Hi, the mobility shops keep asking for something for older people who can still walk, but not far. I want a folding rollator that helps its user along, and that becomes a powered wheelchair when they get tired. Users weigh up to 90 kg. Sitting, they steer with one hand; a helper walking behind must be able to drive it too. Top speed is 6 km/h, the legal limit for this class. It should go 5 km on the flat, climb a 1 in 12 ramp, and stay parked on that ramp with the power off. It will see pavements and light rain.

It has to go through an 800 mm doorway. For the car boot, one person folds it without tools to 400 mm wide or less, and it can't weigh more than 22 kg, battery included. The battery must come out by hand for charging indoors. Give the sitter at least 400 mm between the armrests. The grips must cover heights from 800 to 870 mm, in steps of 30 mm at most. People lean hard on these things, so reckon on 600 N on each grip, anywhere along it, and 500 N on the front of one armrest when they push themselves up.

We'd make about 3,000 a year, and I need the works cost under €700. We're tube fabricators with a few moulding presses. There's no money for casting dies, and final assembly is a handful of people with hand tools.

The designer's answer:

**What walking and sitting ask of one frame**

A 90 kg sitter is 883 N; I size the seat for 1,000 N. Chair and sitter together weigh about 1,070 N, so a 1 in 12 ramp pulls back with 89 N. At 6 km/h that takes about 150 W, plus rolling losses. The walker needs free room between the rear wheels, just where a sitter needs a backrest.

**Getting from a doorway to a car boot**

1. *The chair folds sideways.* A frame that folds front to back keeps its width: a 400 mm seat and two 50 mm tyres already make 500 mm. So two side frames stand on a crossed brace. Its low pivots move from 210 to 35 mm off the middle, which takes 350 mm off the width.

2. *The sitter's weight bypasses the brace.* Opened, the seat rails drop into notches in the side frames' struts. The brace arms only resist the cloth. With 40 mm of sag it pulls each rail inward with 1,000 × 420 / (8 × 40) = 1,310 N. That bends an arm with about 137 N·m at the centre bolt, where it is 31 mm wide and 12 thick: 73 MPa, against 276 MPa yield for 6061-T6.

3. *Opening and folding each have a lock.* A sprung catch holds the brace open. Its release cord has its own finger loop, so the hook is free before the seat strap is lifted. A spring clip holds the folded frames together. Two links keep them upright on the way.

**Driving without an axle through the walker's legs**

4. *Each rear wheel has its own hub motor.* One motor with a cross axle would block both the fold and the walker's stride. Two 250 W motors steer by their difference in speed, and two free casters follow with 52 mm of trail. The 200 mm wheels turn at 160 rpm at 6 km/h, and the ramp asks about 4.5 N·m of each, plus rolling losses.

5. *The motors have no power-off brake.* This saves money and mass, but then only the hand brakes hold the chair, and that isn't enough: see the weak spots.

6. *Battery and driver are flat.* They stand against the two side panels of a bag under the seat. Folded, the panels come within 60 mm of each other, and two 26 mm cases take 52. With the lid up, its strap undone and its lead unplugged, the battery lifts out by hand.

**Tubes that do several jobs**

7. *One oval tube, 55 × 32 × 2 mm, is both rear leg and handle guide.* The front leg, of the same tube, is welded to it. Steel at the same wall would add about 3 kg and use up the whole 22 kg.

8. *The caster's stem also carries the leg rest.* The 16 mm steel stem runs on above its socket. The leg rest lifts 7 mm, turns, and drops over two dogs, forward or back. Its hanger is a 24 × 4 mm aluminium tube. A 90 kg user standing on one footplate bends it with 883 × 280 / 1,089 = 227 MPa, against 276; a 22 × 3 mm tube would see 328 and yield.

9. *The handle post is an extrusion with two rooms.* One holds the handlebar, the other the brake cable. Five notches 25 mm apart set the height. The handlebar is 22 × 2 mm steel: 600 N at the grip's end, 217 mm from the post, gives 600 × 217 / 577 = 226 MPa, against 355.

10. *The armrest is a 22 × 4 mm aluminium tube.* With 500 N at the pad's front end, the worst section is at the rear screw hole: 500 × 195 / 545 = 179 MPa, against 276.

**Clearing the walker's space, and stopping**

11. *The backrest turns over.* Behind the sitter, its curve reaches past the grips' ends. For walking it swings 180 degrees forward on its two pivots.

12. *One lever brakes and parks.* Squeezed, it turns a rocker that pulls the wire to a shoe on the tyre. Pushed down, it drops into a notch of the rocker and stays. With 100 N at 80 mm from its pin, the wire gets 100 × 80 / 10 × 11 / 23 = 383 N.

**What €700 decides**

13. *Left and right share their pieces.* Of the pieces we make for both sides, only brake arms, brake shoes and footplates are handed. The other moulds serve both sides.

**Making 3,000 a year**

- Legs, hangers and armrest tubes: bent soft at generous radii. Frames, brace halves, hangers and armrest brackets are TIG-welded. A heat treater brings weldments and soft-bent tubes back to T6 before bores are reamed and the coat goes on.
- Posts and armrest brackets: aluminium extrusions, sawn and drilled, so each keeps one section along its length.
- Brace arms, struts, links and catch: laser-cut plate.
- Sockets and stems: turned bar, with milled dogs on the sockets.
- Forks, wheel centres, housings, clamps, levers and footplates: moulded glass-filled nylon, with even walls, draft and ribs.
- Caps and grips: moulded EPDM. Front tyres and pads: moulded foam.
- Seat, backrest and bag: cut flat and sewn.
- Bought: hub motors, 24 V 6 Ah battery, splash-proof driver, joystick, attendant's control, bearings, plungers, knobs, plugs and fasteners.

**Assembly with hand tools**

1. Weld, treat, ream and coat the frames, brace halves, hangers and armrest brackets.
2. Build up the left side: armrest bracket, caster, brake, motor, handle and leg rest.
3. Bolt the brace halves together, fit the catch, and pin the brace to the left side.
4. Build the right side the same way and pin it on; add the links.
5. Screw on the seat, then hang the bag and strap in battery and driver.
6. Fit backrest, armrests and controls; plug in and test.

**Against the brief**

- Doorway, 800 mm: met. With the leg rests swung back, their footplates up and the casters trailing, it is about 700 mm wide; with the leg rests forward it is narrower.
- Folded width, 400 mm: met, about 350 mm without tools, with the leg rests back, their footplates up and the casters in line.
- Mass, 22 kg: open, about 19.3 kg as drawn; motor brakes and their hand release must fit in the 2.7 kg left.
- Armrest spacing, 400 mm: met, 560 mm between the pads and about 443 between the ends of the backrest's band.
- Grip heights: met, 785 to 884 mm at the grip's top, in steps of 25.
- 90 kg sitter, 600 N on a grip, 500 N on an armrest: to be tested on the whole chair; the pieces worked out above stay below yield.
- Helping the walker along: not shown. The walker can reach only the helper's control at the right handle; a walking mode that keeps to the user's pace and stops when let go must be worked out with the driver's maker.
- Sitter's one-hand steering and helper's control: met, joystick on the right armrest and control at the right handle.
- Battery out by hand: met. Tipped flat it is 26 mm high, and it comes out forward through the 96 mm between the bag's front edge and the seat.
- 6 km/h: a setting of the driver, to be tested.
- 5 km: to be tested. At an estimated 100 W it takes 83 of the battery's 144 Wh; holding the motor brakes open will take some of the rest.
- Ramp: parking with the power off is missed until the motors have brakes. The climb and the hand brakes' hold are to be tested. About 65 % of the sitter's weight is on the casters, so grip on a wet ramp is the doubt.
- Pavements and light rain: to be tested, on pavements the nylon forks and wheel centres above all.
- €700: not costed. Shared moulds and welded tube serve it; brakes in the motors will add to it.

Weak spots: if power fails on a slope, nothing holds the chair until someone works the hand brakes, and their levers are beside the sitter's back, where they are hard to reach. Before release, the hub motors must get brakes that close when the current stops, with a hand release for pushing. On the ramp each must hold 89 × 0.1 / 2 = 4.5 N·m. How the release gets into the turning hub has to be worked out: the motor's lead fills the axle's bore, and the hub runs only 4 mm from the axle's sleeve. A 90 kg user standing on one footplate tips the light chair forward, so the plates must be flipped up before standing. The model still lacks the motor brakes and their hand release.

design.py (build123d, millimetres) builds the pieces and their assembly, and ends with product, the parts list, where each made piece names the folder of its shop programs. Its other words: bodies: what moves as one, the first standing still; joins: how the copies of a body hold; joints: a tree, each at 0 in the pose drawn; stops: copies that meet at the end of a range; loops: pins that close a linkage; couples: gears, screws, belts and cables; followers: pushed along until they touch; rolls: how it runs on the floor; springs: their two ends; cables: drawn only; order: each copy with the way it comes from, and how far; show: about six seconds of the product at work; along: threaded on before the wire is fixed; slings: cloth or cord fast to two bodies; seat: steadied by a rider; limbs: a latch, tab or flap that bends as part of its piece; carries: the load of its use; yearly: how many are made in a year; spec: the ratings, loads, sizes and flows of such a product; turn: leaves its place by turning. Part 1 of 4:

FILE: design.py
"""Folding electric rollator and wheelchair. The front is toward -x; side -1 is the left, +1 the right."""
from functools import cache
from math import acos, atan2, cos, degrees, hypot, radians, sin, sqrt, tan

from build123d import *


# Side frame: oval tube. Pieces of a side are built about the side's own middle plane.
SIDE = 255
LEG_DEEP, LEG_WIDE, LEG_CORNER = 55, 32, 15
LEG_WALL = 2
LEG_BEND = 190
LEAN, RAKE = 7, 40  # upright from the vertical, rear leg from the floor
WAIST = (16, 538)  # zero of all heights along the upright
UPRIGHT_TOP, LEG_TAIL = 137, 40
AXLE = (300, 100)
CASTER_X, FRONT_FOOT = -271, 268.5
FRONT_SLOPES, FRONT_RUNS = (16.5, 68), (230, 150)
COPE_LAND, SOCKET_LAND = 17, 6  # the horns of the copes end so far before the other tube's axis
SOCKET_D, SOCKET_Z, SOCKET_SCREW_Z = 32, (236, 307, 318), 284
SLEEVE_D, SLEEVE_OUT, SLEEVE_IN, AXLE_D, AXLE_SCREW = 28, 19, 28, 16, 22
BOSS_D, BOSS_OUT = 14, 19
BOSS_SEAT = 10  # how deep the brake's shoulder screw stands in its boss
SHEATH_EXIT, SHEATH_HOLE = 9, 12  # the brake cable leaves the rear leg so many degrees before the end of its bend
GUIDE_SLANT, GUIDE_ENDS, GUIDE_BORE, GUIDE_TAB, GUIDE_SCREW = 57, (-14, 11), 7, (26, 8, 2), 5.5  # its guide lies along its run, and is screwed on so many degrees further up

# Cross brace and seat
SEAT_X, RAIL_Y, RAIL_Z, PIVOT_Z = -35, 210, 510, 300
TUBE_D = 22
TUBE_WALL, HANDLEBAR_WALL = 4, 2  # aluminium and steel
RAIL_LONG, SEAT_LONG, SEAT_T = 304, 300, 4
SEAT_SCREWS, STRIP_WIDE, STRIP_T, STRIP_SUNK = (-135, -67.5, 0, 67.5, 135), 12, 2, 0.5
STRUT_X, STRUT_T = 57, 6
BAR_HIGH, BAR_WIDE, BAR_WALL, BAR_CORNER, BEARER_Z, BAG_BAR_Z, BAG_BAR_LONG = 20, 10, 1.5, 2, 468, 483, 80
ARM_T, ARM_WIDE, ARM_GAP = 12, 20, 22
ARM_BELLY = (300, 31)  # length and width of the middle, which the seat's pull bends most
HUB_D, HUB_LONG = 16, 111.6
LINK_ON_ARM, LINK_OUT, LINK_UP, LINK_BOW, LINK_T, LINK_GAP = 26, 19, 48, 14, 3, 8.5
SHOULDER, CROSS_BOSS_D, CROSS_WASHER = 12, 20, 1.6
CATCH_ON_ARM, CATCH_BACK, CATCH_STOP, CATCH_TURN, CATCH_PLAY, CATCH_EYE = 70, 18, 25, 20, 1, (45, 8)
CATCH_WIRE, CATCH_COIL_R, CATCH_PITCH, CATCH_LEGS, CATCH_CRANK, CATCH_PRELOAD = 1.4, 9.5, 2.8, (19.4, 26), (5, 2.8), 30  # its spring; the crank's length and radius
FOLDED_Y, FOLDED_LEAN = 35, 2.1  # folded: half the distance of the rails, and how far the links let each side lean out
CLIP_T, CLIP_WIDE, CLIP_TAB, CLIP_BEND, CLIP_R, CLIP_RAMP = 0.6, 18, 26, 50, 2.5, (10, 30)  # the ramp's length and angle
CLIP_SCREW, CLIP_STUD, CLIP_ROOT, CLIP_LIFT = 16, 28.5, 8, 7  # outward and inward of the brace's pivot
FOOT_X, FOOT_LONG, FOOT_DROP = 97, 56, 15.5
STRAP_X, STRAP = SEAT_SCREWS[3], (25, 2 * RAIL_Y + 20, 1.5)  # over the chair's centre of weight

# Bag, battery and driver
BAG = ((-265, 240), (-135, 240), (-80, 385), (-80, 465), (-265, 465))
BAG_R, BAG_T, QUILT_T, BAG_RIM, GUSSET_T, CLOTH, CLOTH_FOLD = 40, 2, 8, 7, 2, 1.5, 2.75
BAG_SLOT, QUILT = (-170, 421.5, 86, 29), (33, 56)
BAG_SLEEVE_X, BAG_SLEEVE_LONG, BAG_SLEEVE_Z = -144, 60, 459
PACK, PACK_AT, POCKET_FLOOR, POCKET_WALL, POCKET_HEM = (105, 26, 165), (-191, 352.5), 75, (-72, -52), 10
POCKET_PLAY, PACK_STRAP, PACK_SWING = 3, 25, (22, 272)  # the strap's width; the line that a pack swings about, up out of its pocket until it lies flat
BAG_MOUTH, LID_LAP, LID_TAPE = (-130, 425), 25, (2, 25, 22)  # where the gusset ends on top and in front
LEAD_HOLE = (185, 409, 16)  # y, z and size of the leads' holes in the bag's back
LEAD_BENDS = {6: 20, 3.5: 12}  # the radius that a lead of this size is laid on
LEAD_RUN, LEAD_TURN_X, LEAD_ACROSS_X = (235, 452), -75, -115  # y and z under the bearer; where the leads turn in behind the bag, and cross inside it
VENT_YS, VENT_X = (35, 65, 95, 125, 155), -195  # holes like these in its back and floor cool the driver

# Casters
TRAIL, FRONT_R, FRONT_WIDE = 52, 101.5, 32
FORK_ROWS = ((80, 64, 36, 48, 4), (101, 53, 38, 48, 5), (150, 34, 48, 47.5, 8), (185, 17, 56, 47, 13), (205, 5, 59, 47, 19), (220.5, 0, 46.5, 46.5, 22.5))  # z, x, length, width, corner
FORK_GAP, FORK_BOSS, FORK_Z = 39.1, 40, (200, 227)
STEM_JOURNAL, SWIVEL_SEAT, SWIVEL_WIDE = 15, 32, 9  # bearings 6002
STEM_D, STEM_HEAD, STEM_Z, STEM_LAND, HEAD_Z = 16, 15.7, (197, 440.5), 336, (415, 425)  # the leg rest runs on the land and the head
STEM_WAIST, STEM_NECK, NECK_R, STEM_CAP = 13, 10, 1, 15  # below and above the head, clear of the hanger's bore
WHEEL_HUB, RIM_R, RIM_WIDE, SPOKES = 36, 69.5, 28, 5
MOTOR_OUT, MOTOR_RIM, TREADS = 48, 69, 26

# Brakes: the shoe's places are along and across the rear leg, from the axle
SHOE_AT, SHOE_WIDE, SHOE_WALL, SHOE_SEAT = (-123, -8), 51, 3, 45.5
SHOE_PAD, SHOE_KEY = 23, (14, 31, 6, 5)
BRAKE_ARM_T, BRAKE_ARM_Y, TAIL_X, TAIL_HIGH, TAIL_END, WIRE_Z = 4, 19.2, 16, 18, 9, -45
LUG_X, LUG_T, ADJUSTER_THREAD = -149, 6, 16
BRAKE_SPRING = dict(wire=1.4, outer=16, active_coils=6, free_length=50, fitted_length=SHOE_AT[0] + TAIL_X - LUG_X - LUG_T)
LEVER_AT = (130, 801)
LEVER_WIDE, BLADE_WIDE, BLADE_FROM, LEVER_LOBES, LOBE_R = 11, 19, 22, ((-5, 10), (-6, -8.7)), 2.5
ROCKER_AT, ROCKER_FACE, ROCKER_ARM, ROCKER_WIDE = (117, 822), 5.5, 23, 10
ROCKER_SEAT = (-4, -11)  # where its spring presses
PARK_NOTCH = ((ROCKER_FACE, -17.9), (ROCKER_FACE - 1, -15.1), (ROCKER_FACE, -12.7))
PORT_X, PORT_Z, PORT_R, PORT_DEEP = 99, ROCKER_AT[1] + ROCKER_ARM, 4.5, 7  # socket for a 5 mm brake sheath
SHEATH_BEND, SHEATH_U = 32, 11  # it turns down in the elbow, and runs through the post behind the handlebar's channel
SQUEEZE, PARK, FLOOR_END = 20.5, 80, 132.8

# Handles: heights along the upright
POST_DEEP, POST_WIDE, POST_V, POST_SEAM, POST_TOP = 45, 26, 34, 268, 278
NOTCH_V, NOTCH_D, NOTCH_PITCH, NOTCHES = 125, 5.5, 25, 5
LATCH_PIN, LATCH_IN, LATCH_SLOPE = (5, 18), 7, 43  # pin and notches slant along the button's swing
BAR_Z, BAR_BEND, BAR_V, BAR_END = 868, 64, 235, 250
POST_PINS = (POST_V + 9, 272)  # through the foot and through the handlebar
POST_PLAY, GATE_FLAT = 0.25, 0.7  # of the post's foot in the upright, and the depth of the flat at its gate
BAR_U = (POST_WIDE - POST_DEEP) / 2
ELBOW_END, ELBOW_HALF, ELBOW_WALL, ELBOW_SCREW = 111, 17, 2.5, (61, 825)
HOUSING_RING, HOUSING_END, HOUSING_R, HOUSING_HALF, HOUSING_SCREW_X = ELBOW_END + 0.3, 139.5, 15.5, 11.5, 126
STUB_X, STUB_R, STUBS = 90.5, 5.8, ((ROCKER_AT[1] + ROCKER_SEAT[1], 5), (830, 15))  # height, depth of the hole
GRIP_D, GRIP_LONG = 32, 118
COLLAR_V, COLLAR_SCREW_V, BUTTON_AT, BUTTON_SPRING_V, BUTTON_TURN = (81, 141), 86, (36, 104), 91, 18
RETURN_SPRING = dict(wire=0.7, outer=6, active_coils=7, free_length=20, fitted_length=14.5)

# Backrest
CLAMP_V, CLAMP_HIGH, CLAMP_HALF, KNOB_U, KNOB_OUT, NUT_SUNK = 192, 27, 16.7, 30, 15, 4.7
BACK_PIVOT, BACK_PEG, PEG_R = (-15, 757), 20, 4
BACK_ARM_Y, BACK_ARM_T, BACK_ARM_WALL, BACK_SCREW_SUNK, BACK_SPACER, BACK_RIVETS = CLAMP_HALF + 1, 10, 3, 6.5, 25, (-46, -70)
BAND_TILT, BAND_START, BAND_STRAIGHT = 4, 26, 54
BAND_LAYERS = {"cover": (0, 1, 4.1), "stiffener": (1, 1.5, 4.1), "pad": (2.5, 3, 12.5)}  # depth below the outer face, thickness, holes at the rivets
BAND_EDGES = ((0, -16, 18), (0.07, -19, 24), (0.16, -23, 27), (0.3, -33, 38), (0.45, -48, 64), (0.62, -69, 94), (0.8, -86, 117), (1, -95, 127))  # share of the way to the middle, lower edge, upper edge

# Armrests
RING_V, RING_HIGH, RING_WALL, RING_SCREWS, RING_SCREW_TURN = 49, 55, 4.2, (POST_V + 2, 60), 50
RING_HOLE = 4.3  # in the upright, for the tips of the ring's M4 screws, ISO 273 fine
REST_X, REST_OUT, REST_Z, REST_BEND, REST_FOOT, REST_FRONT = 10, 50, 717, 50, 551, -171
HOLDER_Z, HOLDER_WIDE, HOLDER_OUT, PLUNGER_Z, HOLDER_SCREW_Z = (563, 618), 28, 17.1, 603, 575
HOLDER_RIB, PLUNGER_PULL = (14, 5.2), 5  # ribs take the plunger's thread, for either hand
KEY_WIDE, KEY_DEEP, KEY_TOP, KEY_PLAY, KEY_CUTTER = 6, 2, 590, 0.2, 32  # two keyways keep the tube from turning
REST_SCREWS, REST_RAIL, REST_RAIL_X, CAP_SCREW = (-153, -68), (50, 16, 2.5), (-263, 37), 12
PAD_HEIGHTS = (25, 27, 25, 22, 20, 19, 19, 19, 19, 19.5, 19.5, 18, 9)
JOYSTICK_SCREW_X, LOCK_WASHER = -243, (5.4, 10.8, 1.8)  # the washer's bore, outside and thickness

# Leg rests
SWING, HANGER_D, HANGER_WALL, HANGER_BEND, HANGER_SLOPE = 11, 24, 4, 55, 26
HANGER_Z, HANGER_RUN, HANGER_BRACE_Z, HANGER_BRACE_D, HANGER_LAND = (STEM_LAND, 442), 367, 419, 20, 6
SWIVEL_D, SWIVEL_TOP, SWIVEL_SCREW_Z, SWIVEL_LIFT = 28, 374, 360, 7
KEEPER_Z, HANGER_REAMED = HEAD_Z[1] + 3, HEAD_Z[1] + 5  # the screw that keeps the leg rest on its stem, and where the reamed bore ends
DOG_WIDE, DOG_HIGH, DOG_SLOT, DOG_PLAY = 8, 6, 6.5, 0.2
PLATE = ((-50, -17), (91, -17), (84, 178), (-42, 178))
PLATE_HINGE, PLATE_Z, PLATE_WALL, PLATE_LUG, PLATE_BOSSES = 35, (13, 31), 3, 4.5, ((-31, 164), (73, 164), (-33, 14), (74, 14))
PLATE_FLUTES = (11, 112, 25, 4)  # width, length, pitch, number
SADDLE_T, DISC_GAP = 1.5, 0.6  # between the hanger and each lug


def toward(point, angle, length):
    return point[0] + length * cos(radians(angle)), point[1] + length * sin(radians(angle))


def facing(point, way):
    """A place whose z points that way, and whose x stays the product's x where it can."""
    return Plane(point, x_dir=(0, 1, 0) if way.X else (1, 0, 0), z_dir=way).location


def on_upright(u, v):
    return toward(toward(WAIST, 90 - LEAN, v), -LEAN, u)


UPRIGHT = Location((WAIST[0], 0, WAIST[1]), (0, LEAN, 0))
REAR_LEG = Location((AXLE[0], 0, AXLE[1]), (0, RAKE, 0))
KNEE_V = ((AXLE[0] - WAIST[0]) * sin(radians(RAKE)) + (AXLE[1] - WAIST[1]) * cos(radians(RAKE))) / cos(radians(RAKE - LEAN))
REAR_PATH = (on_upright(0, UPRIGHT_TOP), on_upright(0, KNEE_V), toward(AXLE, -RAKE, LEG_TAIL))
REAR_BEND_AT = on_upright(LEG_BEND, KNEE_V + LEG_BEND * tan(radians(90 + LEAN - RAKE) / 2))
SHEATH_OUT = Location((REAR_BEND_AT[0], 0, REAR_BEND_AT[1]), (0, 180 + RAKE + SHEATH_EXIT, 0)) * Pos(0, 0, LEG_BEND + LEG_DEEP / 2)
GUIDE = SHEATH_OUT * Rot(0, -GUIDE_SLANT, 0)
GUIDE_SEAT = Location((REAR_BEND_AT[0], 0, REAR_BEND_AT[1]), (0, 180 + RAKE + SHEATH_EXIT + GUIDE_SCREW, 0)) * Pos(0, 0, LEG_BEND + LEG_DEEP / 2 + GUIDE_TAB[2])
FRONT_KNEE = toward((CASTER_X, FRONT_FOOT), FRONT_SLOPES[0], FRONT_RUNS[0])
FRONT_PATH = (toward((CASTER_X, FRONT_FOOT), FRONT_SLOPES[0], SOCKET_LAND), FRONT_KNEE, toward(FRONT_KNEE, FRONT_SLOPES[1], FRONT_RUNS[1]))
BAR_KNEE = on_upright(BAR_U, (BAR_Z - on_upright(BAR_U, 0)[1]) / cos(radians(LEAN)))
BAR_PATH = (on_upright(BAR_U, BAR_V), BAR_KNEE, (BAR_END, BAR_Z))
REST_PATH = ((REST_X, REST_FOOT), (REST_X, REST_Z), (REST_FRONT, REST_Z))
REST_TOP = REST_Z + TUBE_D / 2 + 1  # the rail stands on the heads of its rivet nuts
ARM_HALF = hypot(RAIL_Y, (RAIL_Z - PIVOT_Z) / 2)
ARM_SLOPE = degrees(acos(RAIL_Y / ARM_HALF))
FOLD = degrees(acos(FOLDED_Y / ARM_HALF)) - ARM_SLOPE - FOLDED_LEAN
CROSS_Z = (RAIL_Z + PIVOT_Z) / 2
LINK_ENDS = ((RAIL_Y + LINK_OUT, PIVOT_Z + LINK_UP), toward((0, CROSS_Z), ARM_SLOPE, LINK_ON_ARM))
LINK_LONG = (Vector(LINK_ENDS[0]) - Vector(LINK_ENDS[1])).length
CATCH_Y, CATCH_Z = toward((0, 0), ARM_SLOPE, CATCH_ON_ARM)
CORD_Y = -CATCH_Y - CATCH_EYE[0]
CATCH_WOUND = 720 - ARM_SLOPE - degrees(acos((CATCH_COIL_R + CATCH_WIRE / 2 + 4) / CATCH_STOP))
STRUT_BOSS = STRUT_X - ARM_GAP / 2 - ARM_T - SHOULDER
CROSS_BOSS = (ARM_GAP - CROSS_WASHER) / 2
HANGER_KNEE = toward((HANGER_BEND, HANGER_Z[1]), HANGER_SLOPE, HANGER_BEND)
HANGER_END = toward(HANGER_KNEE, HANGER_SLOPE - 90, HANGER_RUN)
HANGER_HINGE = toward(HANGER_KNEE, HANGER_SLOPE - 90, HANGER_RUN - PLATE_HINGE)
HANGER_SPAN = HANGER_KNEE[0] + (HANGER_KNEE[1] - HANGER_BRACE_Z) * tan(radians(HANGER_SLOPE))
LUG_IN = HANGER_D / 2 + SADDLE_T + DISC_GAP
LUG_OUT = LUG_IN + PLATE_LUG - 0.25
ROCKER_SPRING = Location((ROCKER_AT[0] + ROCKER_SEAT[0] - RETURN_SPRING["fitted_length"], 0, ROCKER_AT[1] + ROCKER_SEAT[1]), (0, 90, 0))
PANEL_Y = RAIL_Y - BAR_WIDE / 2
LID_R, LID_WIDE = BAG_R - 5, 2 * PANEL_Y - 4
BAG_BAR_X = SEAT_X - STRUT_X - STRUT_T - BAG_BAR_LONG / 2
BOTTOM, TOP = (Align.CENTER, Align.CENTER, Align.MIN), (Align.CENTER, Align.CENTER, Align.MAX)
X, Y, Z = Vector(1, 0, 0), Vector(0, 1, 0), Vector(0, 0, 1)
SIDES = (-1, 1)

# Holes that are drilled in a jig: (mouth, direction, diameter, depth)
NOTCH = Location((POST_DEEP / 2, 0, NOTCH_V), (0, 90 - LATCH_SLOPE, 0))  # the upper edge of the lowest one
LATCH = NOTCH * Pos(LATCH_PIN[0] / 2 + 0.05, 0, -LATCH_IN)
RING_SEATS = [Pos((LEG_DEEP / 2 - LEG_CORNER), s * (LEG_WIDE / 2 - LEG_CORNER), v) * Rot(0, 0, s * RING_SCREW_TURN) * Pos(LEG_CORNER + RING_WALL, 0, 0) * Rot(0, 90, 0) for v in RING_SCREWS for s in SIDES]


def hole(place, d, depth):
    return place.position, -Plane(place).z_dir, d, depth


HOLES = {
    "rear leg": [hole(REAR_LEG * facing((0, 16, 0), Y), SLEEVE_D, 42), hole(REAR_LEG * facing((SHOE_AT[0], 16, SHOE_AT[1]), Y), BOSS_D, 38),
                 hole(UPRIGHT * facing((LEG_DEEP / 2, 0, NOTCH_V), X), 9.2, 8), hole(UPRIGHT * facing((-LEG_DEEP / 2, 0, COLLAR_SCREW_V), -X), 2.8, 5),
                 *[hole(UPRIGHT * seat * Pos(0, 0, -RING_WALL), RING_HOLE, 6) for seat in RING_SEATS],
                 hole(GUIDE * Pos(0, 0, GUIDE_ENDS[1]), SHEATH_HOLE, GUIDE_ENDS[1] - GUIDE_ENDS[0] + 4), hole(GUIDE_SEAT, 2.3, 7)],
    "cable guide": [hole(GUIDE.inverse() * GUIDE_SEAT, 3.2, 3.5)],
    "caster socket": [((0, SOCKET_D / 2, SOCKET_SCREW_Z), -Y, 5.2, 12)],
    "axle sleeve": [((SLEEVE_D / 2, 0, -AXLE_SCREW), -X, 6, 11)],
    "brake boss": [((0, 0, -BOSS_OUT), Z, 6, 2 * BOSS_OUT - BOSS_SEAT + 3)],
    "strut": [((0, PIVOT_Z, STRUT_T), -Z, 8.2, 10), ((LINK_OUT, PIVOT_Z + LINK_UP, STRUT_T), -Z, 6, 11), *[((x, PIVOT_Z, STRUT_T), -Z, 4, 9) for x in (CLIP_SCREW, -CLIP_STUD)]],
    "bag bar": [((BAG_SLEEVE_X - BAG_BAR_X, BAR_WIDE / 2, 0), -Y, 2.7, 4)],
    "cable lug": [((0, WIRE_Z, LUG_T), -Z, 6, 11)],
    "brace arm": [((0, 0, ARM_T), -Z, 8.2, 16), *[((x, 0, ARM_T), -Z, 6, 17) for x in (-CATCH_ON_ARM, LINK_ON_ARM, CATCH_ON_ARM, CATCH_ON_ARM + CATCH_STOP)]],
    "arm boss": [((0, 0, LINK_GAP), -Z, 8, LINK_GAP)],
    "cross boss": [((0, 0, CROSS_BOSS), -Z, 8.2, CROSS_BOSS + 5)],
    "strut boss": [((0, 0, 0), Z, 6, STRUT_BOSS - LINK_GAP + 3)],
    "seat rail": [*[((x, 0, TUBE_D / 2), -Z, 4, 7) for x in SEAT_SCREWS], *[((s * FOOT_X, 0, -TUBE_D / 2), Z, 4, 7) for s in SIDES]],
    "caster stem": [((0, STEM_D / 2, SOCKET_SCREW_Z), -Y, 5, 21)],
    "brake arm": [((TAIL_X + BRAKE_ARM_T, 0, WIRE_Z - SHOE_AT[1]), -X, 4, 8)],
    "handle post": [*[hole(Pos(0, 0, k * NOTCH_PITCH) * NOTCH * Pos(NOTCH_D / 2, 0, 0), NOTCH_D, 10) for k in range(NOTCHES)], *[((BAR_U, POST_WIDE / 2, v), -Y, 5, 30) for v in POST_PINS]],
    "post foot": [((BAR_U, TUBE_D / 2, POST_PINS[0] - POST_V), -Y, 5.1, 26)],
    "height collar": [((-LEG_DEEP / 2 - 3.6, 0, COLLAR_SCREW_V), X, 3.8, 6)],
    "handlebar": [hole(UPRIGHT * facing((BAR_U, TUBE_D / 2, POST_PINS[1]), Y), 5.1, 26), ((HOUSING_SCREW_X, TUBE_D / 2, BAR_Z), -Y, 2.9, 5)],
    "cable rocker": [((ROCKER_FACE, ROCKER_ARM, ROCKER_WIDE / 2), -X, 2.5, 14), ((ROCKER_FACE, ROCKER_ARM, ROCKER_WIDE / 2), -X, 6, 6.5)],  # seat for the wire's pear nipple
    "brake housing": [*[((x, HOUSING_HALF, z), -Y, 3.95, 21) for x, z in (LEVER_AT, ROCKER_AT)]],
    "arm ring": [hole(seat, 4, 8) for seat in RING_SEATS],
    "arm holder": [((0, 0, HOLDER_Z[1]), -Z, TUBE_D + 0.25, HOLDER_Z[1] - KEY_TOP), ((HOLDER_WIDE / 2 + HOLDER_RIB[1], 0, PLUNGER_Z), -X, 8, 44), ((0, HOLDER_OUT, HOLDER_SCREW_Z), -Y, 6, 12)],
    "arm tube": [*[((x, 0, REST_Z + TUBE_D / 2), -Z, 5.5, 26) for x in REST_SCREWS], ((REST_X - TUBE_D / 2, 0, PLUNGER_Z), X, 5.3, 8)],
    "arm rail": [*[((x, 0, REST_TOP), Z, 7, 6) for x in REST_SCREWS], ((JOYSTICK_SCREW_X, 0, REST_TOP), Z, 5.5, 6), *[((x - s * CAP_SCREW, 0, REST_TOP), Z, 3.2, 5) for s, x in zip(SIDES, REST_RAIL_X)]],
    "hanger": [((HANGER_HINGE[0], 0, HANGER_HINGE[1]) + Vector(*toward((0, 0), HANGER_SLOPE, HANGER_D / 2)).rotate(Axis.X, 90), -Vector(*toward((0, 0), HANGER_SLOPE, 1)).rotate(Axis.X, 90), 6.2, HANGER_D + 4),
               ((0, HANGER_D / 2, SWIVEL_SCREW_Z), -Y, 5, HANGER_D + 2), ((0, HANGER_D / 2, KEEPER_Z), -Y, 5, 7)],
    "swivel sleeve": [((0, SWIVEL_D / 2, SWIVEL_SCREW_Z), -Y, 5, SWIVEL_D + 2)],
    "footplate": [((LUG_OUT + 1, 0, 0), -X, 6.2, 2 * LUG_OUT + 5)],
}

def drill(name, pointed=False):
    """Takes the piece's listed holes out of the part that is being built, if need be with the drill's point."""
    for at, along, d, depth in HOLES[name]:
        add(Solid.make_cylinder(d / 2, depth + 1, Plane(Vector(at) - along, z_dir=along)), mode=Mode.SUBTRACT)
        if pointed:
            add(Solid.make_cone(d / 2, 0, 0.3 * d, Plane(Vector(at) + depth * along, z_dir=along)), mode=Mode.SUBTRACT)


def turned(*points):
    """A round body about z, from its half section (r, z)."""
    with BuildPart() as body:
        with BuildSketch(Plane.XZ):
            Polygon(*points, align=None)
        revolve(axis=Axis.Z)
    return body.part

def slab(sketch, plane, amount, draft=0, both=False):
    """A sketch drawn out from a plane, with draft."""
    with BuildPart() as body:
        with BuildSketch(plane):
            add(sketch)
        extrude(amount=amount, taper=draft, both=both)
    return body.part


def outline(points, radius=0):
    """A polygon with round corners."""
    with BuildSketch() as flat:
        with BuildLine():
            FilletPolyline(*points, radius=radius, close=True) if radius else Polyline(*points, close=True)
        make_face()
    return flat.sketch if flat.face().normal_at().Z > 0 else Sketch([-flat.face()])


def oval(deep, wide, corner):
    with BuildSketch() as flat:
        RectangleRounded(deep, wide, corner)
    return flat.sketch


def leg_section(grow=0):
    return oval(LEG_DEEP + 2 * grow, LEG_WIDE + 2 * grow, LEG_CORNER + grow)


def post_section(grow=0):
    with BuildSketch() as flat:
        SlotOverall(POST_DEEP + 2 * grow, POST_WIDE + 2 * grow)
    return flat.sketch


def annulus(outside, bore):
    with BuildSketch() as flat:
        Circle(outside / 2)
        Circle(bore / 2, mode=Mode.SUBTRACT)
    return flat.sketch


def bent(section, points, radius):
    """A section swept along a bent path in the side's plane; the section's x lies in that plane."""
    with BuildPart() as tube:
        with BuildLine(Plane.XZ) as path:
            FilletPolyline(*points, radius=radius)
        heading = Vector(points[1][0] - points[0][0], 0, points[1][1] - points[0][1]).normalized()
        with BuildSketch(Plane((points[0][0], 0, points[0][1]), x_dir=heading.cross(Y), z_dir=heading)):
            add(section)
        sweep(path=path.wire())
    return tube.part


def cloth(points, radius, thickness, plane, width):
    """A strip of cloth that follows a line with round corners."""
    with BuildPart() as strip:
        with BuildSketch(plane):
            with BuildLine():
                FilletPolyline(*points, radius=radius)
            trace(line_width=thickness)
        extrude(amount=width / 2, both=True)
    return strip.part


# ---------------------------------------------------------------- side frame
def leg_profile():
    return leg_section() - leg_section(-LEG_WALL)


def make_rear_leg():
    with BuildPart() as leg:
        add(bent(leg_profile(), REAR_PATH, LEG_BEND))
        drill("rear leg")
    return leg.part


def make_front_leg():
    with BuildSketch() as cope:
        add(leg_section())
        with Locations((-COPE_LAND, 0)):
            Rectangle(70, 50, align=(Align.MIN, Align.CENTER))
    with BuildPart() as leg:
        add(bent(leg_profile(), FRONT_PATH, LEG_BEND))
        add(bent(cope.sketch, REAR_PATH, LEG_BEND), mode=Mode.SUBTRACT)
        with Locations((CASTER_X, 0, FRONT_FOOT)):
            Cylinder(SOCKET_D / 2, 100, mode=Mode.SUBTRACT)
    return leg.part


def make_caster_socket():
    """Two dogs on its top lock the leg rest, swung back or forward."""
    low, shoulder, top = SOCKET_Z
    with BuildPart() as socket:
        add(turned((STEM_D / 2, low), (SOCKET_D / 2, low), (SOCKET_D / 2, shoulder), (SWIVEL_D / 2, top), (STEM_D / 2, top)))
        with BuildSketch(Plane.XY.offset(top)):
            add(annulus(SWIVEL_D, STEM_D))
            Rectangle(SOCKET_D, DOG_WIDE, mode=Mode.INTERSECT)
        extrude(amount=DOG_HIGH)
        drill("caster socket")
    return socket.part


def make_axle_sleeve():
    with BuildPart() as sleeve:
        add(slab(annulus(SLEEVE_D, AXLE_D), Plane.XY.offset(-SLEEVE_IN), SLEEVE_IN + SLEEVE_OUT))
        drill("axle sleeve")
    return sleeve.part


def make_brake_boss():
    """Its bore carries the shoulder of the shoe's pivot, so that the neck isn't bent."""
    with BuildPart() as boss:
        Cylinder(BOSS_D / 2, 2 * BOSS_OUT)
        with Locations((0, 0, BOSS_OUT)):
            Hole(4, BOSS_SEAT)
        drill("brake boss")
    return boss.part


def make_cable_lug():
    with BuildPart() as lug:
        with BuildSketch():
            add(outline(((-11, -20), (-11, WIRE_Z - 11), (11, WIRE_Z - 11), (11, -20)), 1.5))
            add(leg_section(), rotation=90, mode=Mode.SUBTRACT)
        extrude(amount=LUG_T)
        drill("cable lug")
    return lug.part


def guide_bore():
    """Flared at both mouths."""
    (low, high), r = GUIDE_ENDS, GUIDE_BORE / 2
    return turned((0, low - 20), (r + 1.5, low - 20), (r + 1.5, low), (r + 0.7, low + 1.5), (r + 0.3, low + 4), (r, 0), (r + 0.3, high - 4), (r + 0.7, high - 1.5), (r + 1.5, high), (r + 1.5, high + 20), (0, high + 20))


def make_cable_guide():
    """Lines the rear leg's slanted hole, where the sheath slides when the handle is set. Its tab is screwed on the leg's bend."""
    (low, high), (long, wide, thick), back = GUIDE_ENDS, GUIDE_TAB, LEG_BEND + LEG_DEEP / 2
    with BuildPart() as guide:
        with BuildSketch(Plane.XZ.rotated((0, GUIDE_SLANT, 0))):
            with Locations((0, -back)):
                add(annulus(2 * (back + thick), 2 * back))
            Rectangle(long, 4 * thick, align=(Align.MIN, Align.CENTER), mode=Mode.INTERSECT)
        extrude(amount=wide / 2, taper=1, both=True)
        with Locations((0, 0, low)):
            Cylinder(SHEATH_HOLE / 2 - 0.1, high - low, align=BOTTOM)
        add(guide_bore(), mode=Mode.SUBTRACT)
        drill("cable guide")
    return guide.part


def make_strut():
    """Carries the brace's pivot, a link's pivot and, in its notch, the seat rail; its toe ends the fold. x is outward from the rail."""
    out = SIDE - LEG_WIDE / 2 - RAIL_Y
    with BuildPart() as strut:
        with BuildSketch():
            add(outline(((-12, PIVOT_Z - 12), (out, PIVOT_Z - 12), (out, RAIL_Z - 10), (12, RAIL_Z - 5), (-12, RAIL_Z - 5), (-12, BAG_BAR_Z - 13), (7, BEARER_Z - 6), (7, PIVOT_Z + 35), (-12, PIVOT_Z + 12)), 2))
            with Locations((-FOLDED_Y / 2, PIVOT_Z)):
                SlotOverall(FOLDED_Y, 24)
            with Locations((0, RAIL_Z + 0.2)):
                Circle(TUBE_D / 2 + 0.2, mode=Mode.SUBTRACT)
        extrude(amount=STRUT_T)
        drill("strut")
    return strut.part


def make_bar(length):
    with BuildPart() as bar:
        with BuildSketch(Plane.YZ):
            RectangleRounded(BAR_WIDE, BAR_HIGH, BAR_CORNER)
            offset(amount=-BAR_WALL, mode=Mode.SUBTRACT)
        extrude(amount=length / 2, both=True)
    return bar.part


def make_bearer():
    return make_bar(2 * STRUT_X)


def make_bag_bar():
    with BuildPart() as bar:
        add(make_bar(BAG_BAR_LONG))
        drill("bag bar")
    return bar.part


def make_leg_cap():
    """Stretched over the rear leg's end, which lies at z = 0."""
    with BuildPart() as cap:
        add(slab(leg_section(2.8), Plane.XY.offset(-20), 22.5, 1))
        fillet(cap.faces().sort_by(Axis.Z)[-1].edges(), 2.5)
        add(slab(leg_section(-0.15), Plane.XY.offset(-20), 20, 0.55), mode=Mode.SUBTRACT)
    return cap.part


# ---------------------------------------------------------------- cross brace and seat
def make_brace_arm():
    with BuildPart() as arm:
        with BuildSketch():
            with Locations((-3.5, 0)):
                Rectangle(2 * ARM_HALF - 7 - 14, ARM_WIDE)
            with Locations((ARM_HALF - 7, 0)):
                Rectangle(20, ARM_WIDE, align=(Align.MAX, Align.CENTER))
            with Locations((-ARM_HALF, 0)):
                Circle(17)
            Polygon(*[(s * x, s * y) for s in SIDES for x, y in ((ARM_BELLY[0] / 2, -ARM_WIDE / 2), (ARM_BELLY[0] / 2, ARM_WIDE / 2), (0, ARM_BELLY[1] / 2))])
            with Locations((-ARM_HALF, 0)):
                Circle(HUB_D / 2 + 0.1, mode=Mode.SUBTRACT)
            with Locations((ARM_HALF, 0)):
                Circle(TUBE_D / 2, mode=Mode.SUBTRACT)
        extrude(amount=ARM_T)
        drill("brace arm")
    return arm.part


def make_brace_hub():
    with BuildPart() as hub:  # bore 10 for flanged bushes 8 x 10
        add(slab(annulus(HUB_D, 10), Plane.YZ, HUB_LONG / 2, both=True))
    return hub.part


def make_boss(name, d, length):
    with BuildPart() as boss:
        Cylinder(d / 2, length, align=BOTTOM)
        drill(name)
    return boss.part


def make_arm_boss():
    """Its reamed bore carries a shoulder screw's shank, so that the neck isn't bent."""
    return make_boss("arm boss", HUB_D, LINK_GAP)


def make_cross_boss():
    """Two meet on the cross bolt, which they load in shear."""
    return make_boss("cross boss", CROSS_BOSS_D, CROSS_BOSS)


def make_strut_boss():
    with BuildPart() as boss:
        add(make_boss("strut boss", HUB_D, STRUT_BOSS))
        with Locations((0, 0, STRUT_BOSS)):
            Hole(4, LINK_GAP)
    return boss.part


def make_seat_rail():
    with BuildPart() as rail:
        add(slab(annulus(TUBE_D, TUBE_D - 2 * TUBE_WALL), Plane.YZ, RAIL_LONG / 2, both=True))
        drill("seat rail")
    return rail.part


def make_guide_link():
    with BuildPart() as link:  # bowed to pass the centre bolt
        with BuildSketch():
            SlotArc(Edge.make_three_point_arc((0, 0), (LINK_LONG / 2, -LINK_BOW), (LINK_LONG, 0)), 16)
            with Locations((0, 0), (LINK_LONG, 0)):
                Circle(4.15, mode=Mode.SUBTRACT)
        extrude(amount=LINK_T)
    return link.part


def make_fold_catch():
    """Hangs from one arm and hooks under a pin of the other, which locks the brace open. x is outward.
    A spring shuts it against the end of its slot. The release cord lifts the tail to the slot's other end, twice as far as frees the pin."""
    pin, clear = -2 * CATCH_Z, 4 + CATCH_PLAY
    with BuildPart() as catch:
        with BuildSketch():
            add(outline(((-9, 9), (14, 21), (52, 21), (52, -6), (CATCH_BACK, -12), (CATCH_BACK, pin - 20), (2, pin - 20), (-8, pin - clear), (clear, pin - clear), (clear, -20), (-9, -9)), 1.5))
            Circle(4.15, mode=Mode.SUBTRACT)
            SlotArc(Edge.make_circle(CATCH_STOP, start_angle=ARM_SLOPE - CATCH_TURN + 0.4, end_angle=ARM_SLOPE - 0.4), 8.4, mode=Mode.SUBTRACT)
            with Locations(CATCH_EYE):
                Circle(2, mode=Mode.SUBTRACT)
        extrude(amount=LINK_T)
    return catch.part


def catch_spring_path():
    """In the catch's frame: from the cranked leg that presses on its back, round the pivot's boss, to the leg under the stop screw."""
    (crank, radius), (leg, tail), r = CATCH_CRANK, CATCH_LEGS, CATCH_COIL_R
    with BuildLine() as path:
        FilletPolyline((r, leg, LINK_T - crank), (r, leg, LINK_T + radius), (r, 0, LINK_T + radius), radius=radius)
        coil = Helix(CATCH_PITCH, CATCH_PITCH * CATCH_WOUND / 360, r, (0, 0, LINK_T + radius), lefthand=True)
        Line(coil @ 1, coil @ 1 + Vector(toward((0, 0), -CATCH_WOUND - 90, tail)))
    return path.wire()


def make_catch_spring():
    path = catch_spring_path()
    with BuildPart() as spring:  # its open coil fills the gap between catch and arm, and opening the catch winds it tighter
        with BuildSketch(Plane(path @ 0, z_dir=path % 0)):
            Circle(CATCH_WIRE / 2)
        sweep(path=path)
    return spring.part


def clip_blank():
    """About the left brace pivot, x inward. Its window lies where the right frame's stud comes to stand."""
    half, tail, tip = CLIP_WIDE / 2, -CLIP_SCREW - 7, CLIP_BEND + CLIP_RAMP[0] + 1
    window = toward(toward((0, 0), -FOLDED_LEAN, 2 * FOLDED_Y), 180 - 2 * FOLDED_LEAN, CLIP_STUD)
    with BuildSketch() as flat:
        add(outline(((tail, -half), (tip, -half), (tip, CLIP_TAB), (CLIP_BEND - 5, CLIP_TAB), (CLIP_BEND - 10, half), (tail, half)), 3))
        for at, d in (((-CLIP_SCREW, 0), 4.5), ((0, 0), 8.4), (window, 9)):
            with Locations(at):
                Circle(d / 2, mode=Mode.SUBTRACT)
    return flat.sketch


def make_fold_clip():
    """Keeps the folded frame shut: its ramp rides over the stud and the window drops on it. A finger lifts the tab to open."""
    blank, axis = slab(clip_blank(), Plane.XY, CLIP_T), Axis((CLIP_BEND, 0, CLIP_R + CLIP_T), -Y)
    allowance = radians(CLIP_RAMP[1]) * (CLIP_R + CLIP_T / 2)
    leaf, ramp = split(blank, Plane.YZ.offset(CLIP_BEND), Keep.BOTTOM), split(Pos(-allowance, 0) * blank, Plane.YZ.offset(CLIP_BEND))
    with BuildPart() as clip:
        add(leaf)
        revolve(leaf.faces().sort_by(Axis.X)[-1], axis, CLIP_RAMP[1])
        add(ramp.rotate(axis, CLIP_RAMP[1]))
    return clip.part


def make_rail_foot():
    """Lands on the bag's bar, and covers the seat's hem. y is outward."""
    with BuildPart() as foot:
        with BuildSketch(Plane.YZ):
            with Locations((1.7, 0.8)):
                Circle(FOOT_DROP + 0.8)
            Rectangle(50, 40, align=(Align.CENTER, Align.MIN), mode=Mode.SUBTRACT)
            Polygon((15, 0), (17.9, 0), (17.4, 7), (15.2, 7), align=None)
            Circle(TUBE_D / 2, mode=Mode.SUBTRACT)
        extrude(amount=FOOT_LONG / 2, both=True)
        add(slab(oval(FOOT_LONG, 60, 1), Plane.XY, 20, 1.5, both=True), mode=Mode.INTERSECT)
        with BuildPart(mode=Mode.SUBTRACT):  # cored between its end walls
            add(slab(oval(FOOT_LONG - 7, 40, 1), Plane(origin=(0, 0, 0), x_dir=X, z_dir=-Z), 20, 1.5))
            with Locations(facing((0, 1.7, 0.8), X)):
                Cylinder(FOOT_DROP - 2.3, FOOT_LONG, mode=Mode.INTERSECT)
            with Locations((0, 0, -FOOT_DROP)):
                Cone(5.8, 5.4, 10, align=BOTTOM, mode=Mode.SUBTRACT)
        with Locations(facing((0, 0, -FOOT_DROP), -Z)):
            CounterSinkHole(2.2, 4.6, 6, 90)
    return foot.part


def make_seat():
    r = (TUBE_D + SEAT_T) / 2
    with BuildPart() as seat:  # two cloths sewn round a thin pad, drawn as one layer
        with BuildSketch(Plane.YZ):
            SlotCenterToCenter(2 * RAIL_Y, 2 * r + SEAT_T)
            SlotCenterToCenter(2 * RAIL_Y, 2 * r - SEAT_T, mode=Mode.SUBTRACT)
            Rectangle(600, 40, align=(Align.CENTER, Align.MAX), mode=Mode.SUBTRACT)
        extrude(amount=SEAT_LONG / 2, both=True)
        with Locations(*[(x, s * RAIL_Y, r) for x in SEAT_SCREWS for s in SIDES]):
            Cone(2.06, 2.44, SEAT_T + 0.6, mode=Mode.SUBTRACT)  # the fold spreads them
        with Locations((0, CORD_Y, 0)):
            Hole(2.25)  # for the catch's cord
    return seat.part


def make_seat_strap():
    with BuildPart() as strap:
        Box(*STRAP, align=BOTTOM)
        with GridLocations(0, 2 * RAIL_Y, 1, 2):
            Hole(2.25)
    return strap.part


def make_seat_strip():
    """Clamps the seat's hem to a rail."""
    with BuildPart() as strip:
        with BuildSketch():
            SlotOverall(SEAT_LONG - 14, STRIP_WIDE)
            with Locations(*[(x, 0) for x in SEAT_SCREWS]):
                Circle(2.25, mode=Mode.SUBTRACT)
        extrude(amount=STRIP_T)
    return strip.part


# ---------------------------------------------------------------- bag
def bag_outline(inset=0):
    with BuildSketch() as flat:
        add(outline(BAG, BAG_R))
        if inset:
            offset(amount=-inset)
    return flat.sketch


def make_bag_side():
    with BuildPart() as side:
        with BuildSketch():
            add(bag_outline())
            with Locations(BAG_SLOT[:2]):
                SlotOverall(*BAG_SLOT[2:], mode=Mode.SUBTRACT)
        extrude(amount=BAG_T / 2, both=True)
    return side.part


def make_bag_quilt():
    # The stitched padding is a moulding of skinned foam, glued on the panel
    with BuildSketch() as seams:
        for s in SIDES:
            with Locations(*[(BAG_SLOT[0] - 20 + k * QUILT[0], 381) for k in range(-4, 6)]):
                Rectangle(2, 400, rotation=s * degrees(atan2(*QUILT)))
        add(bag_outline(BAG_RIM + 4), mode=Mode.INTERSECT)
        add(bag_outline(BAG_RIM + 3) - bag_outline(BAG_RIM + 5))
    with BuildPart() as quilt:
        add(slab(bag_outline(), Plane.XY, QUILT_T / 2, 10, both=True))
        for s in SIDES:
            add(slab(seams.sketch, Plane.XY.offset(s * QUILT_T / 2), -s * 1.5), mode=Mode.SUBTRACT)
        with BuildSketch():
            with Locations(BAG_SLOT[:2]):
                SlotOverall(*BAG_SLOT[2:])
        extrude(amount=QUILT_T / 2, taper=-10, both=True, mode=Mode.SUBTRACT)
    return quilt.part


def make_bag_gusset():
    with BuildPart() as gusset:
        with BuildSketch(Plane.XZ):
            add(bag_outline(BAG_RIM))
            add(bag_outline(BAG_RIM + GUSSET_T), mode=Mode.SUBTRACT)
            with Locations(BAG_MOUTH):
                Rectangle(200, 100, align=(Align.MAX, Align.MIN), mode=Mode.SUBTRACT)
        extrude(amount=PANEL_Y, both=True)
        with Locations(*[facing((BAG[3][0] - BAG_RIM, s * y, LEAD_HOLE[1]), X) for s in SIDES for y in (*VENT_YS, LEAD_HOLE[0])], *[(VENT_X, s * y, BAG[0][1] + BAG_RIM) for s in SIDES for y in VENT_YS]):
            Cylinder(LEAD_HOLE[2] / 2, 10, mode=Mode.SUBTRACT)
    return gusset.part


def sleeve_line():
    half, top = (BAR_WIDE + CLOTH) / 2, BAG_BAR_Z + (BAR_HIGH + CLOTH) / 2
    return (-half, BAG_SLEEVE_Z), (-half, top), (half, top), (half, BAG_SLEEVE_Z)


def pocket_line(size, play=POCKET_PLAY):
    """From the panel round a pack of this size and back, with a hem at each end."""
    near, far, half = CLOTH / 2, PACK[1] + play + CLOTH / 2, (size + CLOTH) / 2
    return (near, -half - POCKET_HEM), (near, -half), (far, -half), (far, half), (near, half), (near, half + POCKET_HEM)


def lid_line():
    front, top = BAG[4][0] + BAG_RIM - LID_TAPE[0] - GUSSET_T / 2, BAG[4][1] - BAG_RIM + GUSSET_T / 2
    return (BAG[3][0] - BAG_R, top), (front, top), (front, BAG_MOUTH[1] - LID_LAP)


def make_bag_lid():
    """A flap, sewn on along its back edge; with it raised, battery and driver come out forward under the seat, lying flat."""
    return cloth(lid_line(), LID_R, GUSSET_T, Plane.XZ, LID_WIDE)


def make_bag_sleeve():
    with BuildPart() as sleeve:
        add(cloth(sleeve_line(), CLOTH_FOLD, CLOTH, Plane.YZ, BAG_SLEEVE_LONG))
        with Locations(facing((0, 0, BAG_BAR_Z), -Y)):
            Cylinder(2, BAR_WIDE, align=BOTTOM, mode=Mode.SUBTRACT)  # for the screw that keeps it on its bar
    return sleeve.part


def make_bag_pocket():
    """A low wall round the pack's foot, and a floor that is folded under from it; a strap holds the pack above."""
    (low, high), floor = POCKET_WALL, pocket_line(PACK[2])[:3]
    with BuildPart() as pocket:
        add(cloth(pocket_line(PACK[0]), CLOTH_FOLD, CLOTH, Plane((0, 0, (low + high) / 2), x_dir=Y, z_dir=Z), high - low))
        add(cloth((*floor, (floor[2][0], high)), CLOTH_FOLD, CLOTH, Plane.YZ, POCKET_FLOOR))
    return pocket.part


# ---------------------------------------------------------------- casters
def bearing_seat():
    """From the face that the bearing is pressed in at, with a lead-in."""
    r = SWIVEL_SEAT / 2 - 0.04
    return turned((0, 0), (r + 0.4, 0), (r, 0.8), (r, SWIVEL_WIDE), (0, SWIVEL_WIDE))


def fork_throat():
    """The room between the fork's legs and inside its head, with the seat of the lower bearing."""
    low, head, boss = FORK_Z[0], FORK_ROWS[-1][0], FORK_BOSS / 2
    with BuildPart() as pocket:
        add(slab(oval(40, 36.6, 2), Plane((28, 0, low - 1)), 18, 1))
        add(turned((boss - 0.7, low - 2), (34, low - 2), (22.5, head - 4), (boss - 0.4, head - 4)), mode=Mode.INTERSECT)
    with BuildPart() as throat:
        with BuildSketch(Plane.XY.offset(FRONT_R)):
            Rectangle(200, FORK_GAP)
        extrude(amount=low + 7 - FRONT_R, taper=0.55)
        with BuildSketch(Plane.XY.offset(FRONT_R)):
            Rectangle(200, FORK_GAP)
        extrude(amount=60, dir=-Z, taper=-0.55)
        add(slab(outline(((-60, low), (boss, low), (boss + 9, low + 8), (-60, low + 8))), Plane.XZ, 30, both=True), mode=Mode.SUBTRACT)
        add([pocket.part, Pos(0, 0, low) * bearing_seat()])
    return throat.part

def fork_crown():
    """The room round the boss on the fork's head, with the seat of the upper bearing."""
    (low, top), head, boss, shoulder = FORK_Z, FORK_ROWS[-1][0], FORK_BOSS / 2, SWIVEL_SEAT / 2 - 1.5
    with BuildPart() as groove:  # cores the head under the cap, but for two webs and the loaded back
        add(turned((boss + 0.05, head), (boss + 0.2, low + 4), (boss + 1.65, low + 4), (boss + 1.8, head)))
        for x, long in ((-8, 3), (26.5, 40)):
            add(slab(oval(long, 60, 1), Plane((x, 0, low + 3)), 18, 1), mode=Mode.SUBTRACT)
    with BuildPart() as crown:
        add(turned((0, low + SWIVEL_WIDE), (shoulder - 0.2, low + SWIVEL_WIDE), (shoulder + 0.2, top), (boss - 0.05, top), (boss + 0.05, head), (45, head), (45, top + 30), (0, top + 30)))
        add(facing((0, 0, top), -Z) * bearing_seat())
        add(groove.part)
        Box(60, 60, 600, mode=Mode.INTERSECT)
    return crown.part

def make_caster_fork():
    with BuildPart() as fork:
        for z, x, length, width, corner in FORK_ROWS:
            with BuildSketch(Plane.XY.offset(z)):
                with Locations((x, 0)):
                    RectangleRounded(length, width, corner)
        loft()
        with BuildSketch(Plane.XZ):
            with Locations((TRAIL, FRONT_R)):
                Rectangle(80, 50, rotation=22, align=(Align.CENTER, Align.MAX))
                Circle(19, mode=Mode.SUBTRACT)
        extrude(amount=30, both=True, mode=Mode.SUBTRACT)
        with Locations((0, 0, FORK_ROWS[-1][0])):
            Cylinder(FORK_BOSS / 2 + 0.1, FORK_Z[1] - FORK_ROWS[-1][0], align=BOTTOM)
        add([fork_throat(), fork_crown()], mode=Mode.SUBTRACT)
        with Locations(facing((TRAIL, 0, FRONT_R), Y)):
            Cylinder(4.1, 60, mode=Mode.SUBTRACT)
    return fork.part


def make_fork_cap():
    """Stretched over the fork's boss, round the stem's collar."""
    with BuildPart() as cap:
        add(turned((10.5, 9), (22.7, 9), (23, 0), (FORK_BOSS / 2 - 0.25, 0), (FORK_BOSS / 2 - 0.36, 7), (10.5, 7)))
        fillet(cap.edges().group_by(Axis.Z)[-1].sort_by(SortBy.RADIUS)[-1], 3)
    return cap.part


def stem_profile():
    low, top = STEM_Z
    j, r, h, groove = STEM_JOURNAL / 2 + 0.005, STEM_D / 2 - 0.04, STEM_HEAD / 2, FORK_Z[0] - 0.1  # groove for circlip DIN 471 15 x 1
    cap, neck = STEM_CAP / 2, (HEAD_Z[1], KEEPER_Z + 2.5 + SWIVEL_LIFT)
    return ((0, low), (j - 0.5, low), (j, low + 0.5), (j, groove - 1.1), (7.15, groove - 1.1), (7.15, groove), (j, groove), (j, SOCKET_Z[0]), (r, SOCKET_Z[0]),
            (r, STEM_LAND), (STEM_WAIST / 2, HEAD_Z[0] - 5), (h, HEAD_Z[0]), (h, neck[0] - 1), (cap, neck[0]),
            (STEM_NECK / 2, neck[0]), (STEM_NECK / 2, neck[1]), (cap, neck[1]), (cap, top - 1), (cap - 1, top), (1.15, top), (0, top - 2))


def make_caster_stem():
    """The fork turns on its foot. Land and head carry the leg rest, with a smooth taper between them; the neck for the screw that keeps it on lies above both, unloaded."""
    with BuildPart() as stem:
        add(turned(*stem_profile()))
        fillet(stem.edges().filter_by(GeomType.CIRCLE).filter_by(lambda edge: abs(edge.radius - STEM_NECK / 2) < 0.01), NECK_R)
        drill("caster stem")
    return stem.part


def make_wheel_centre():
    hub, rim = WHEEL_HUB / 2, RIM_WIDE / 2
    half = ((9.7, 0), (9.9, hub - 7), (10.96, hub - 7), (10.96, hub), (13.6, hub), (13.8, 1.6), (RIM_R - 3.4, 1.6), (RIM_R - 3, rim), (RIM_R - 0.2, rim), (RIM_R, 1.5), (RIM_R + 6, 1.5))  # seats for bearings 608
    window = outline(((16, 0), toward((0, 0), -32, 65), toward((0, 0), 32, 65)), 3.5)
    with BuildPart() as centre:
        add(turned(*half, *[(r, -z) for r, z in half[:0:-1]]))
        with PolarLocations(0, SPOKES, 180 / SPOKES):
            add(slab(window, Plane.XY, 3, -10, both=True), mode=Mode.SUBTRACT)
        with PolarLocations(0, SPOKES):
            add(slab(outline(((12.5, -1.7), (RIM_R - 2, -1.7), (RIM_R - 2, 1.7), (12.5, 1.7))), Plane.XY, rim - 2, 1.5, both=True))
    return centre.part


def make_front_tyre():
    side, wide = RIM_WIDE / 2, FRONT_WIDE / 2
    with BuildPart() as tyre:
        with BuildSketch(Plane.XZ):
            with BuildLine():
                Polyline((RIM_R + 6, 0), (RIM_R + 6, 1.5), (RIM_R, 1.5), (RIM_R - 0.2, side), (84, side), (84.5, side - 1), (85, side + 0.5))
                ThreePointArc((85, side + 0.5), (93, wide - 1), (FRONT_R - 2.6, 8.5))
                Polyline((FRONT_R - 2.6, 8.5), (FRONT_R - 2.5, 7), (FRONT_R - 1.5, 7), (FRONT_R - 1.1, 3.5), (FRONT_R - 0.2, 3.5), (FRONT_R, 0))
                mirror(about=Plane.XZ)
            make_face()
        revolve(axis=Axis.Z)
    return tyre.part


# ---------------------------------------------------------------- brakes
def brake_arm_outline():
    """The flat part; the tail leaves it at its lower end."""
    wire = WIRE_Z - SHOE_AT[1]
    with BuildSketch() as flat:
        add(outline(((-11, 2), (-4, wire - TAIL_HIGH / 2), (10, wire - TAIL_HIGH / 2), (11, 8), (21, 24), (21, 39), (1, 39)), 3))
        with Locations((2, wire)):
            Rectangle(TAIL_X - BRAKE_ARM_T - 2, TAIL_HIGH, align=(Align.MIN, Align.CENTER))
        Circle(4.1, mode=Mode.SUBTRACT)
        with Locations(SHOE_KEY[:2]):
            Rectangle(*SHOE_KEY[2:], mode=Mode.SUBTRACT)
    return flat.sketch


def make_brake_arm(side=-1):
    t, wire = BRAKE_ARM_T, WIRE_Z - SHOE_AT[1]
    with BuildPart() as arm:
        add(slab(brake_arm_outline(), Plane.XZ.offset(BRAKE_ARM_Y), t))
        with BuildSketch(Plane.XY.offset(wire)):
            with BuildLine():
                bend = CenterArc((TAIL_X - t, t - BRAKE_ARM_Y), 1.5 * t, -90, 90)
                Line(bend @ 1, (TAIL_X + t / 2, TAIL_END))
            trace(line_width=t)
        extrude(amount=TAIL_HIGH / 2, both=True)
        drill("brake arm")
    return arm.part if side < 0 else mirror(arm.part, Plane.XZ)


def shoe_outline(inset=0):
    with BuildSketch() as flat:
        with BuildLine():
            ThreePointArc((13, 47), (-19, 3), (13, -34))
            Line((13, -34), (13, 47))
        make_face()
        fillet(flat.vertices(), 5)
        if inset:
            offset(amount=-inset)
    return flat.sketch


def shoe_room():
    with BuildPart() as room:
        add(slab(shoe_outline(SHOE_WALL), Plane.XY, SHOE_WIDE - SHOE_WALL, 1))
        add(turned((0, 0), (6.8, 0), (7.3, SHOE_WIDE - 10), (8.6, SHOE_WIDE - 9), (8.8, SHOE_WIDE), (0, SHOE_WIDE)), mode=Mode.SUBTRACT)
        add(slab(outline(((-1.2, 0), (1.2, 0), (2, SHOE_WIDE), (-2, SHOE_WIDE))), Plane.YZ, 12), mode=Mode.SUBTRACT)
        add(turned((0, 0), (4.53, 0), (4.1, SHOE_SEAT), (0, SHOE_SEAT)))
    return room.part


def make_brake_shoe(side=-1):
    """A cup that stands on the brake arm, z outward; its rib presses on the tyre."""
    x, z, long, wide = SHOE_KEY
    root = x - long / 2 - 0.5
    with BuildPart() as shoe:
        add(slab(shoe_outline(), Plane.XY, SHOE_WIDE, 1))
        fillet(shoe.faces().sort_by(Axis.Z)[-1].edges(), 2.5)
        add(shoe_room(), mode=Mode.SUBTRACT)
        add(slab(oval(SHOE_PAD - root, 5.6, 1), Plane(((SHOE_PAD + root) / 2, z, 0)), 42, 0.6))
        with Locations((x, z, 0)):
            Box(long - 0.3, wide - 0.3, BRAKE_ARM_T - 1, align=TOP)  # keys it to the arm, against which the pivot's head keeps it
        with Locations((0, 0, SHOE_WIDE)):
            Cone(6.7, 6.8, SHOE_WIDE - SHOE_SEAT, align=TOP, mode=Mode.SUBTRACT)
    return shoe.part if side < 0 else mirror(shoe.part, Plane.XZ)


def housing_pocket():
    """The rooms for handlebar, lever and rocker, open to the rear; the edge of the floor stops the parked lever."""
    with BuildPart() as pocket:
        add(slab(outline(((-6.3, 787.8), (6.3, 787.8), (6.3, 856), (0, 854.2), (-6.3, 856))), Plane.YZ.offset(150), -41.5, 0.55))
        add(slab(outline(((-6.3, 770), (6.3, 770), (6.3, 800), (-6.3, 800))), Plane.YZ.offset(150), FLOOR_END - 150, 0.55))
        with Locations(ROCKER_SPRING):
            Cone(3.3, 3.5, 14, align=BOTTOM)
        with Locations(facing((HOUSING_RING, 0, BAR_Z), X)):
            Cone(TUBE_D / 2 + 0.1, TUBE_D / 2 + 0.36, HOUSING_END - HOUSING_RING, align=BOTTOM)
        with Locations(facing((HOUSING_END, 0, BAR_Z), X)):
            Cylinder(HOUSING_R, 20, align=BOTTOM)
    return pocket.part


def housing_front():
    """The room before the housing, with the holes of its two stubs and the sheath's socket, whose floor passes only the wire."""
    with BuildPart() as front:
        for z, deep in STUBS:
            add(facing((STUB_X, 0, z), X) * turned((0, -20), (STUB_R, -20), (STUB_R, 0), (2.6, 0), (2.4, deep), (0, deep)))
        add(facing((PORT_X, 0, PORT_Z), X) * turned((0, -28), (PORT_R, -28), (PORT_R, 0), (2.65, 0), (2.55, PORT_DEEP), (1.15, PORT_DEEP), (1.1, PORT_DEEP + 4), (0, PORT_DEEP + 4)))
        with Locations(facing((HOUSING_RING, 0, BAR_Z), -X)):
            Cylinder(HOUSING_R, HOUSING_RING - STUB_X + 20, align=BOTTOM)
    return front.part
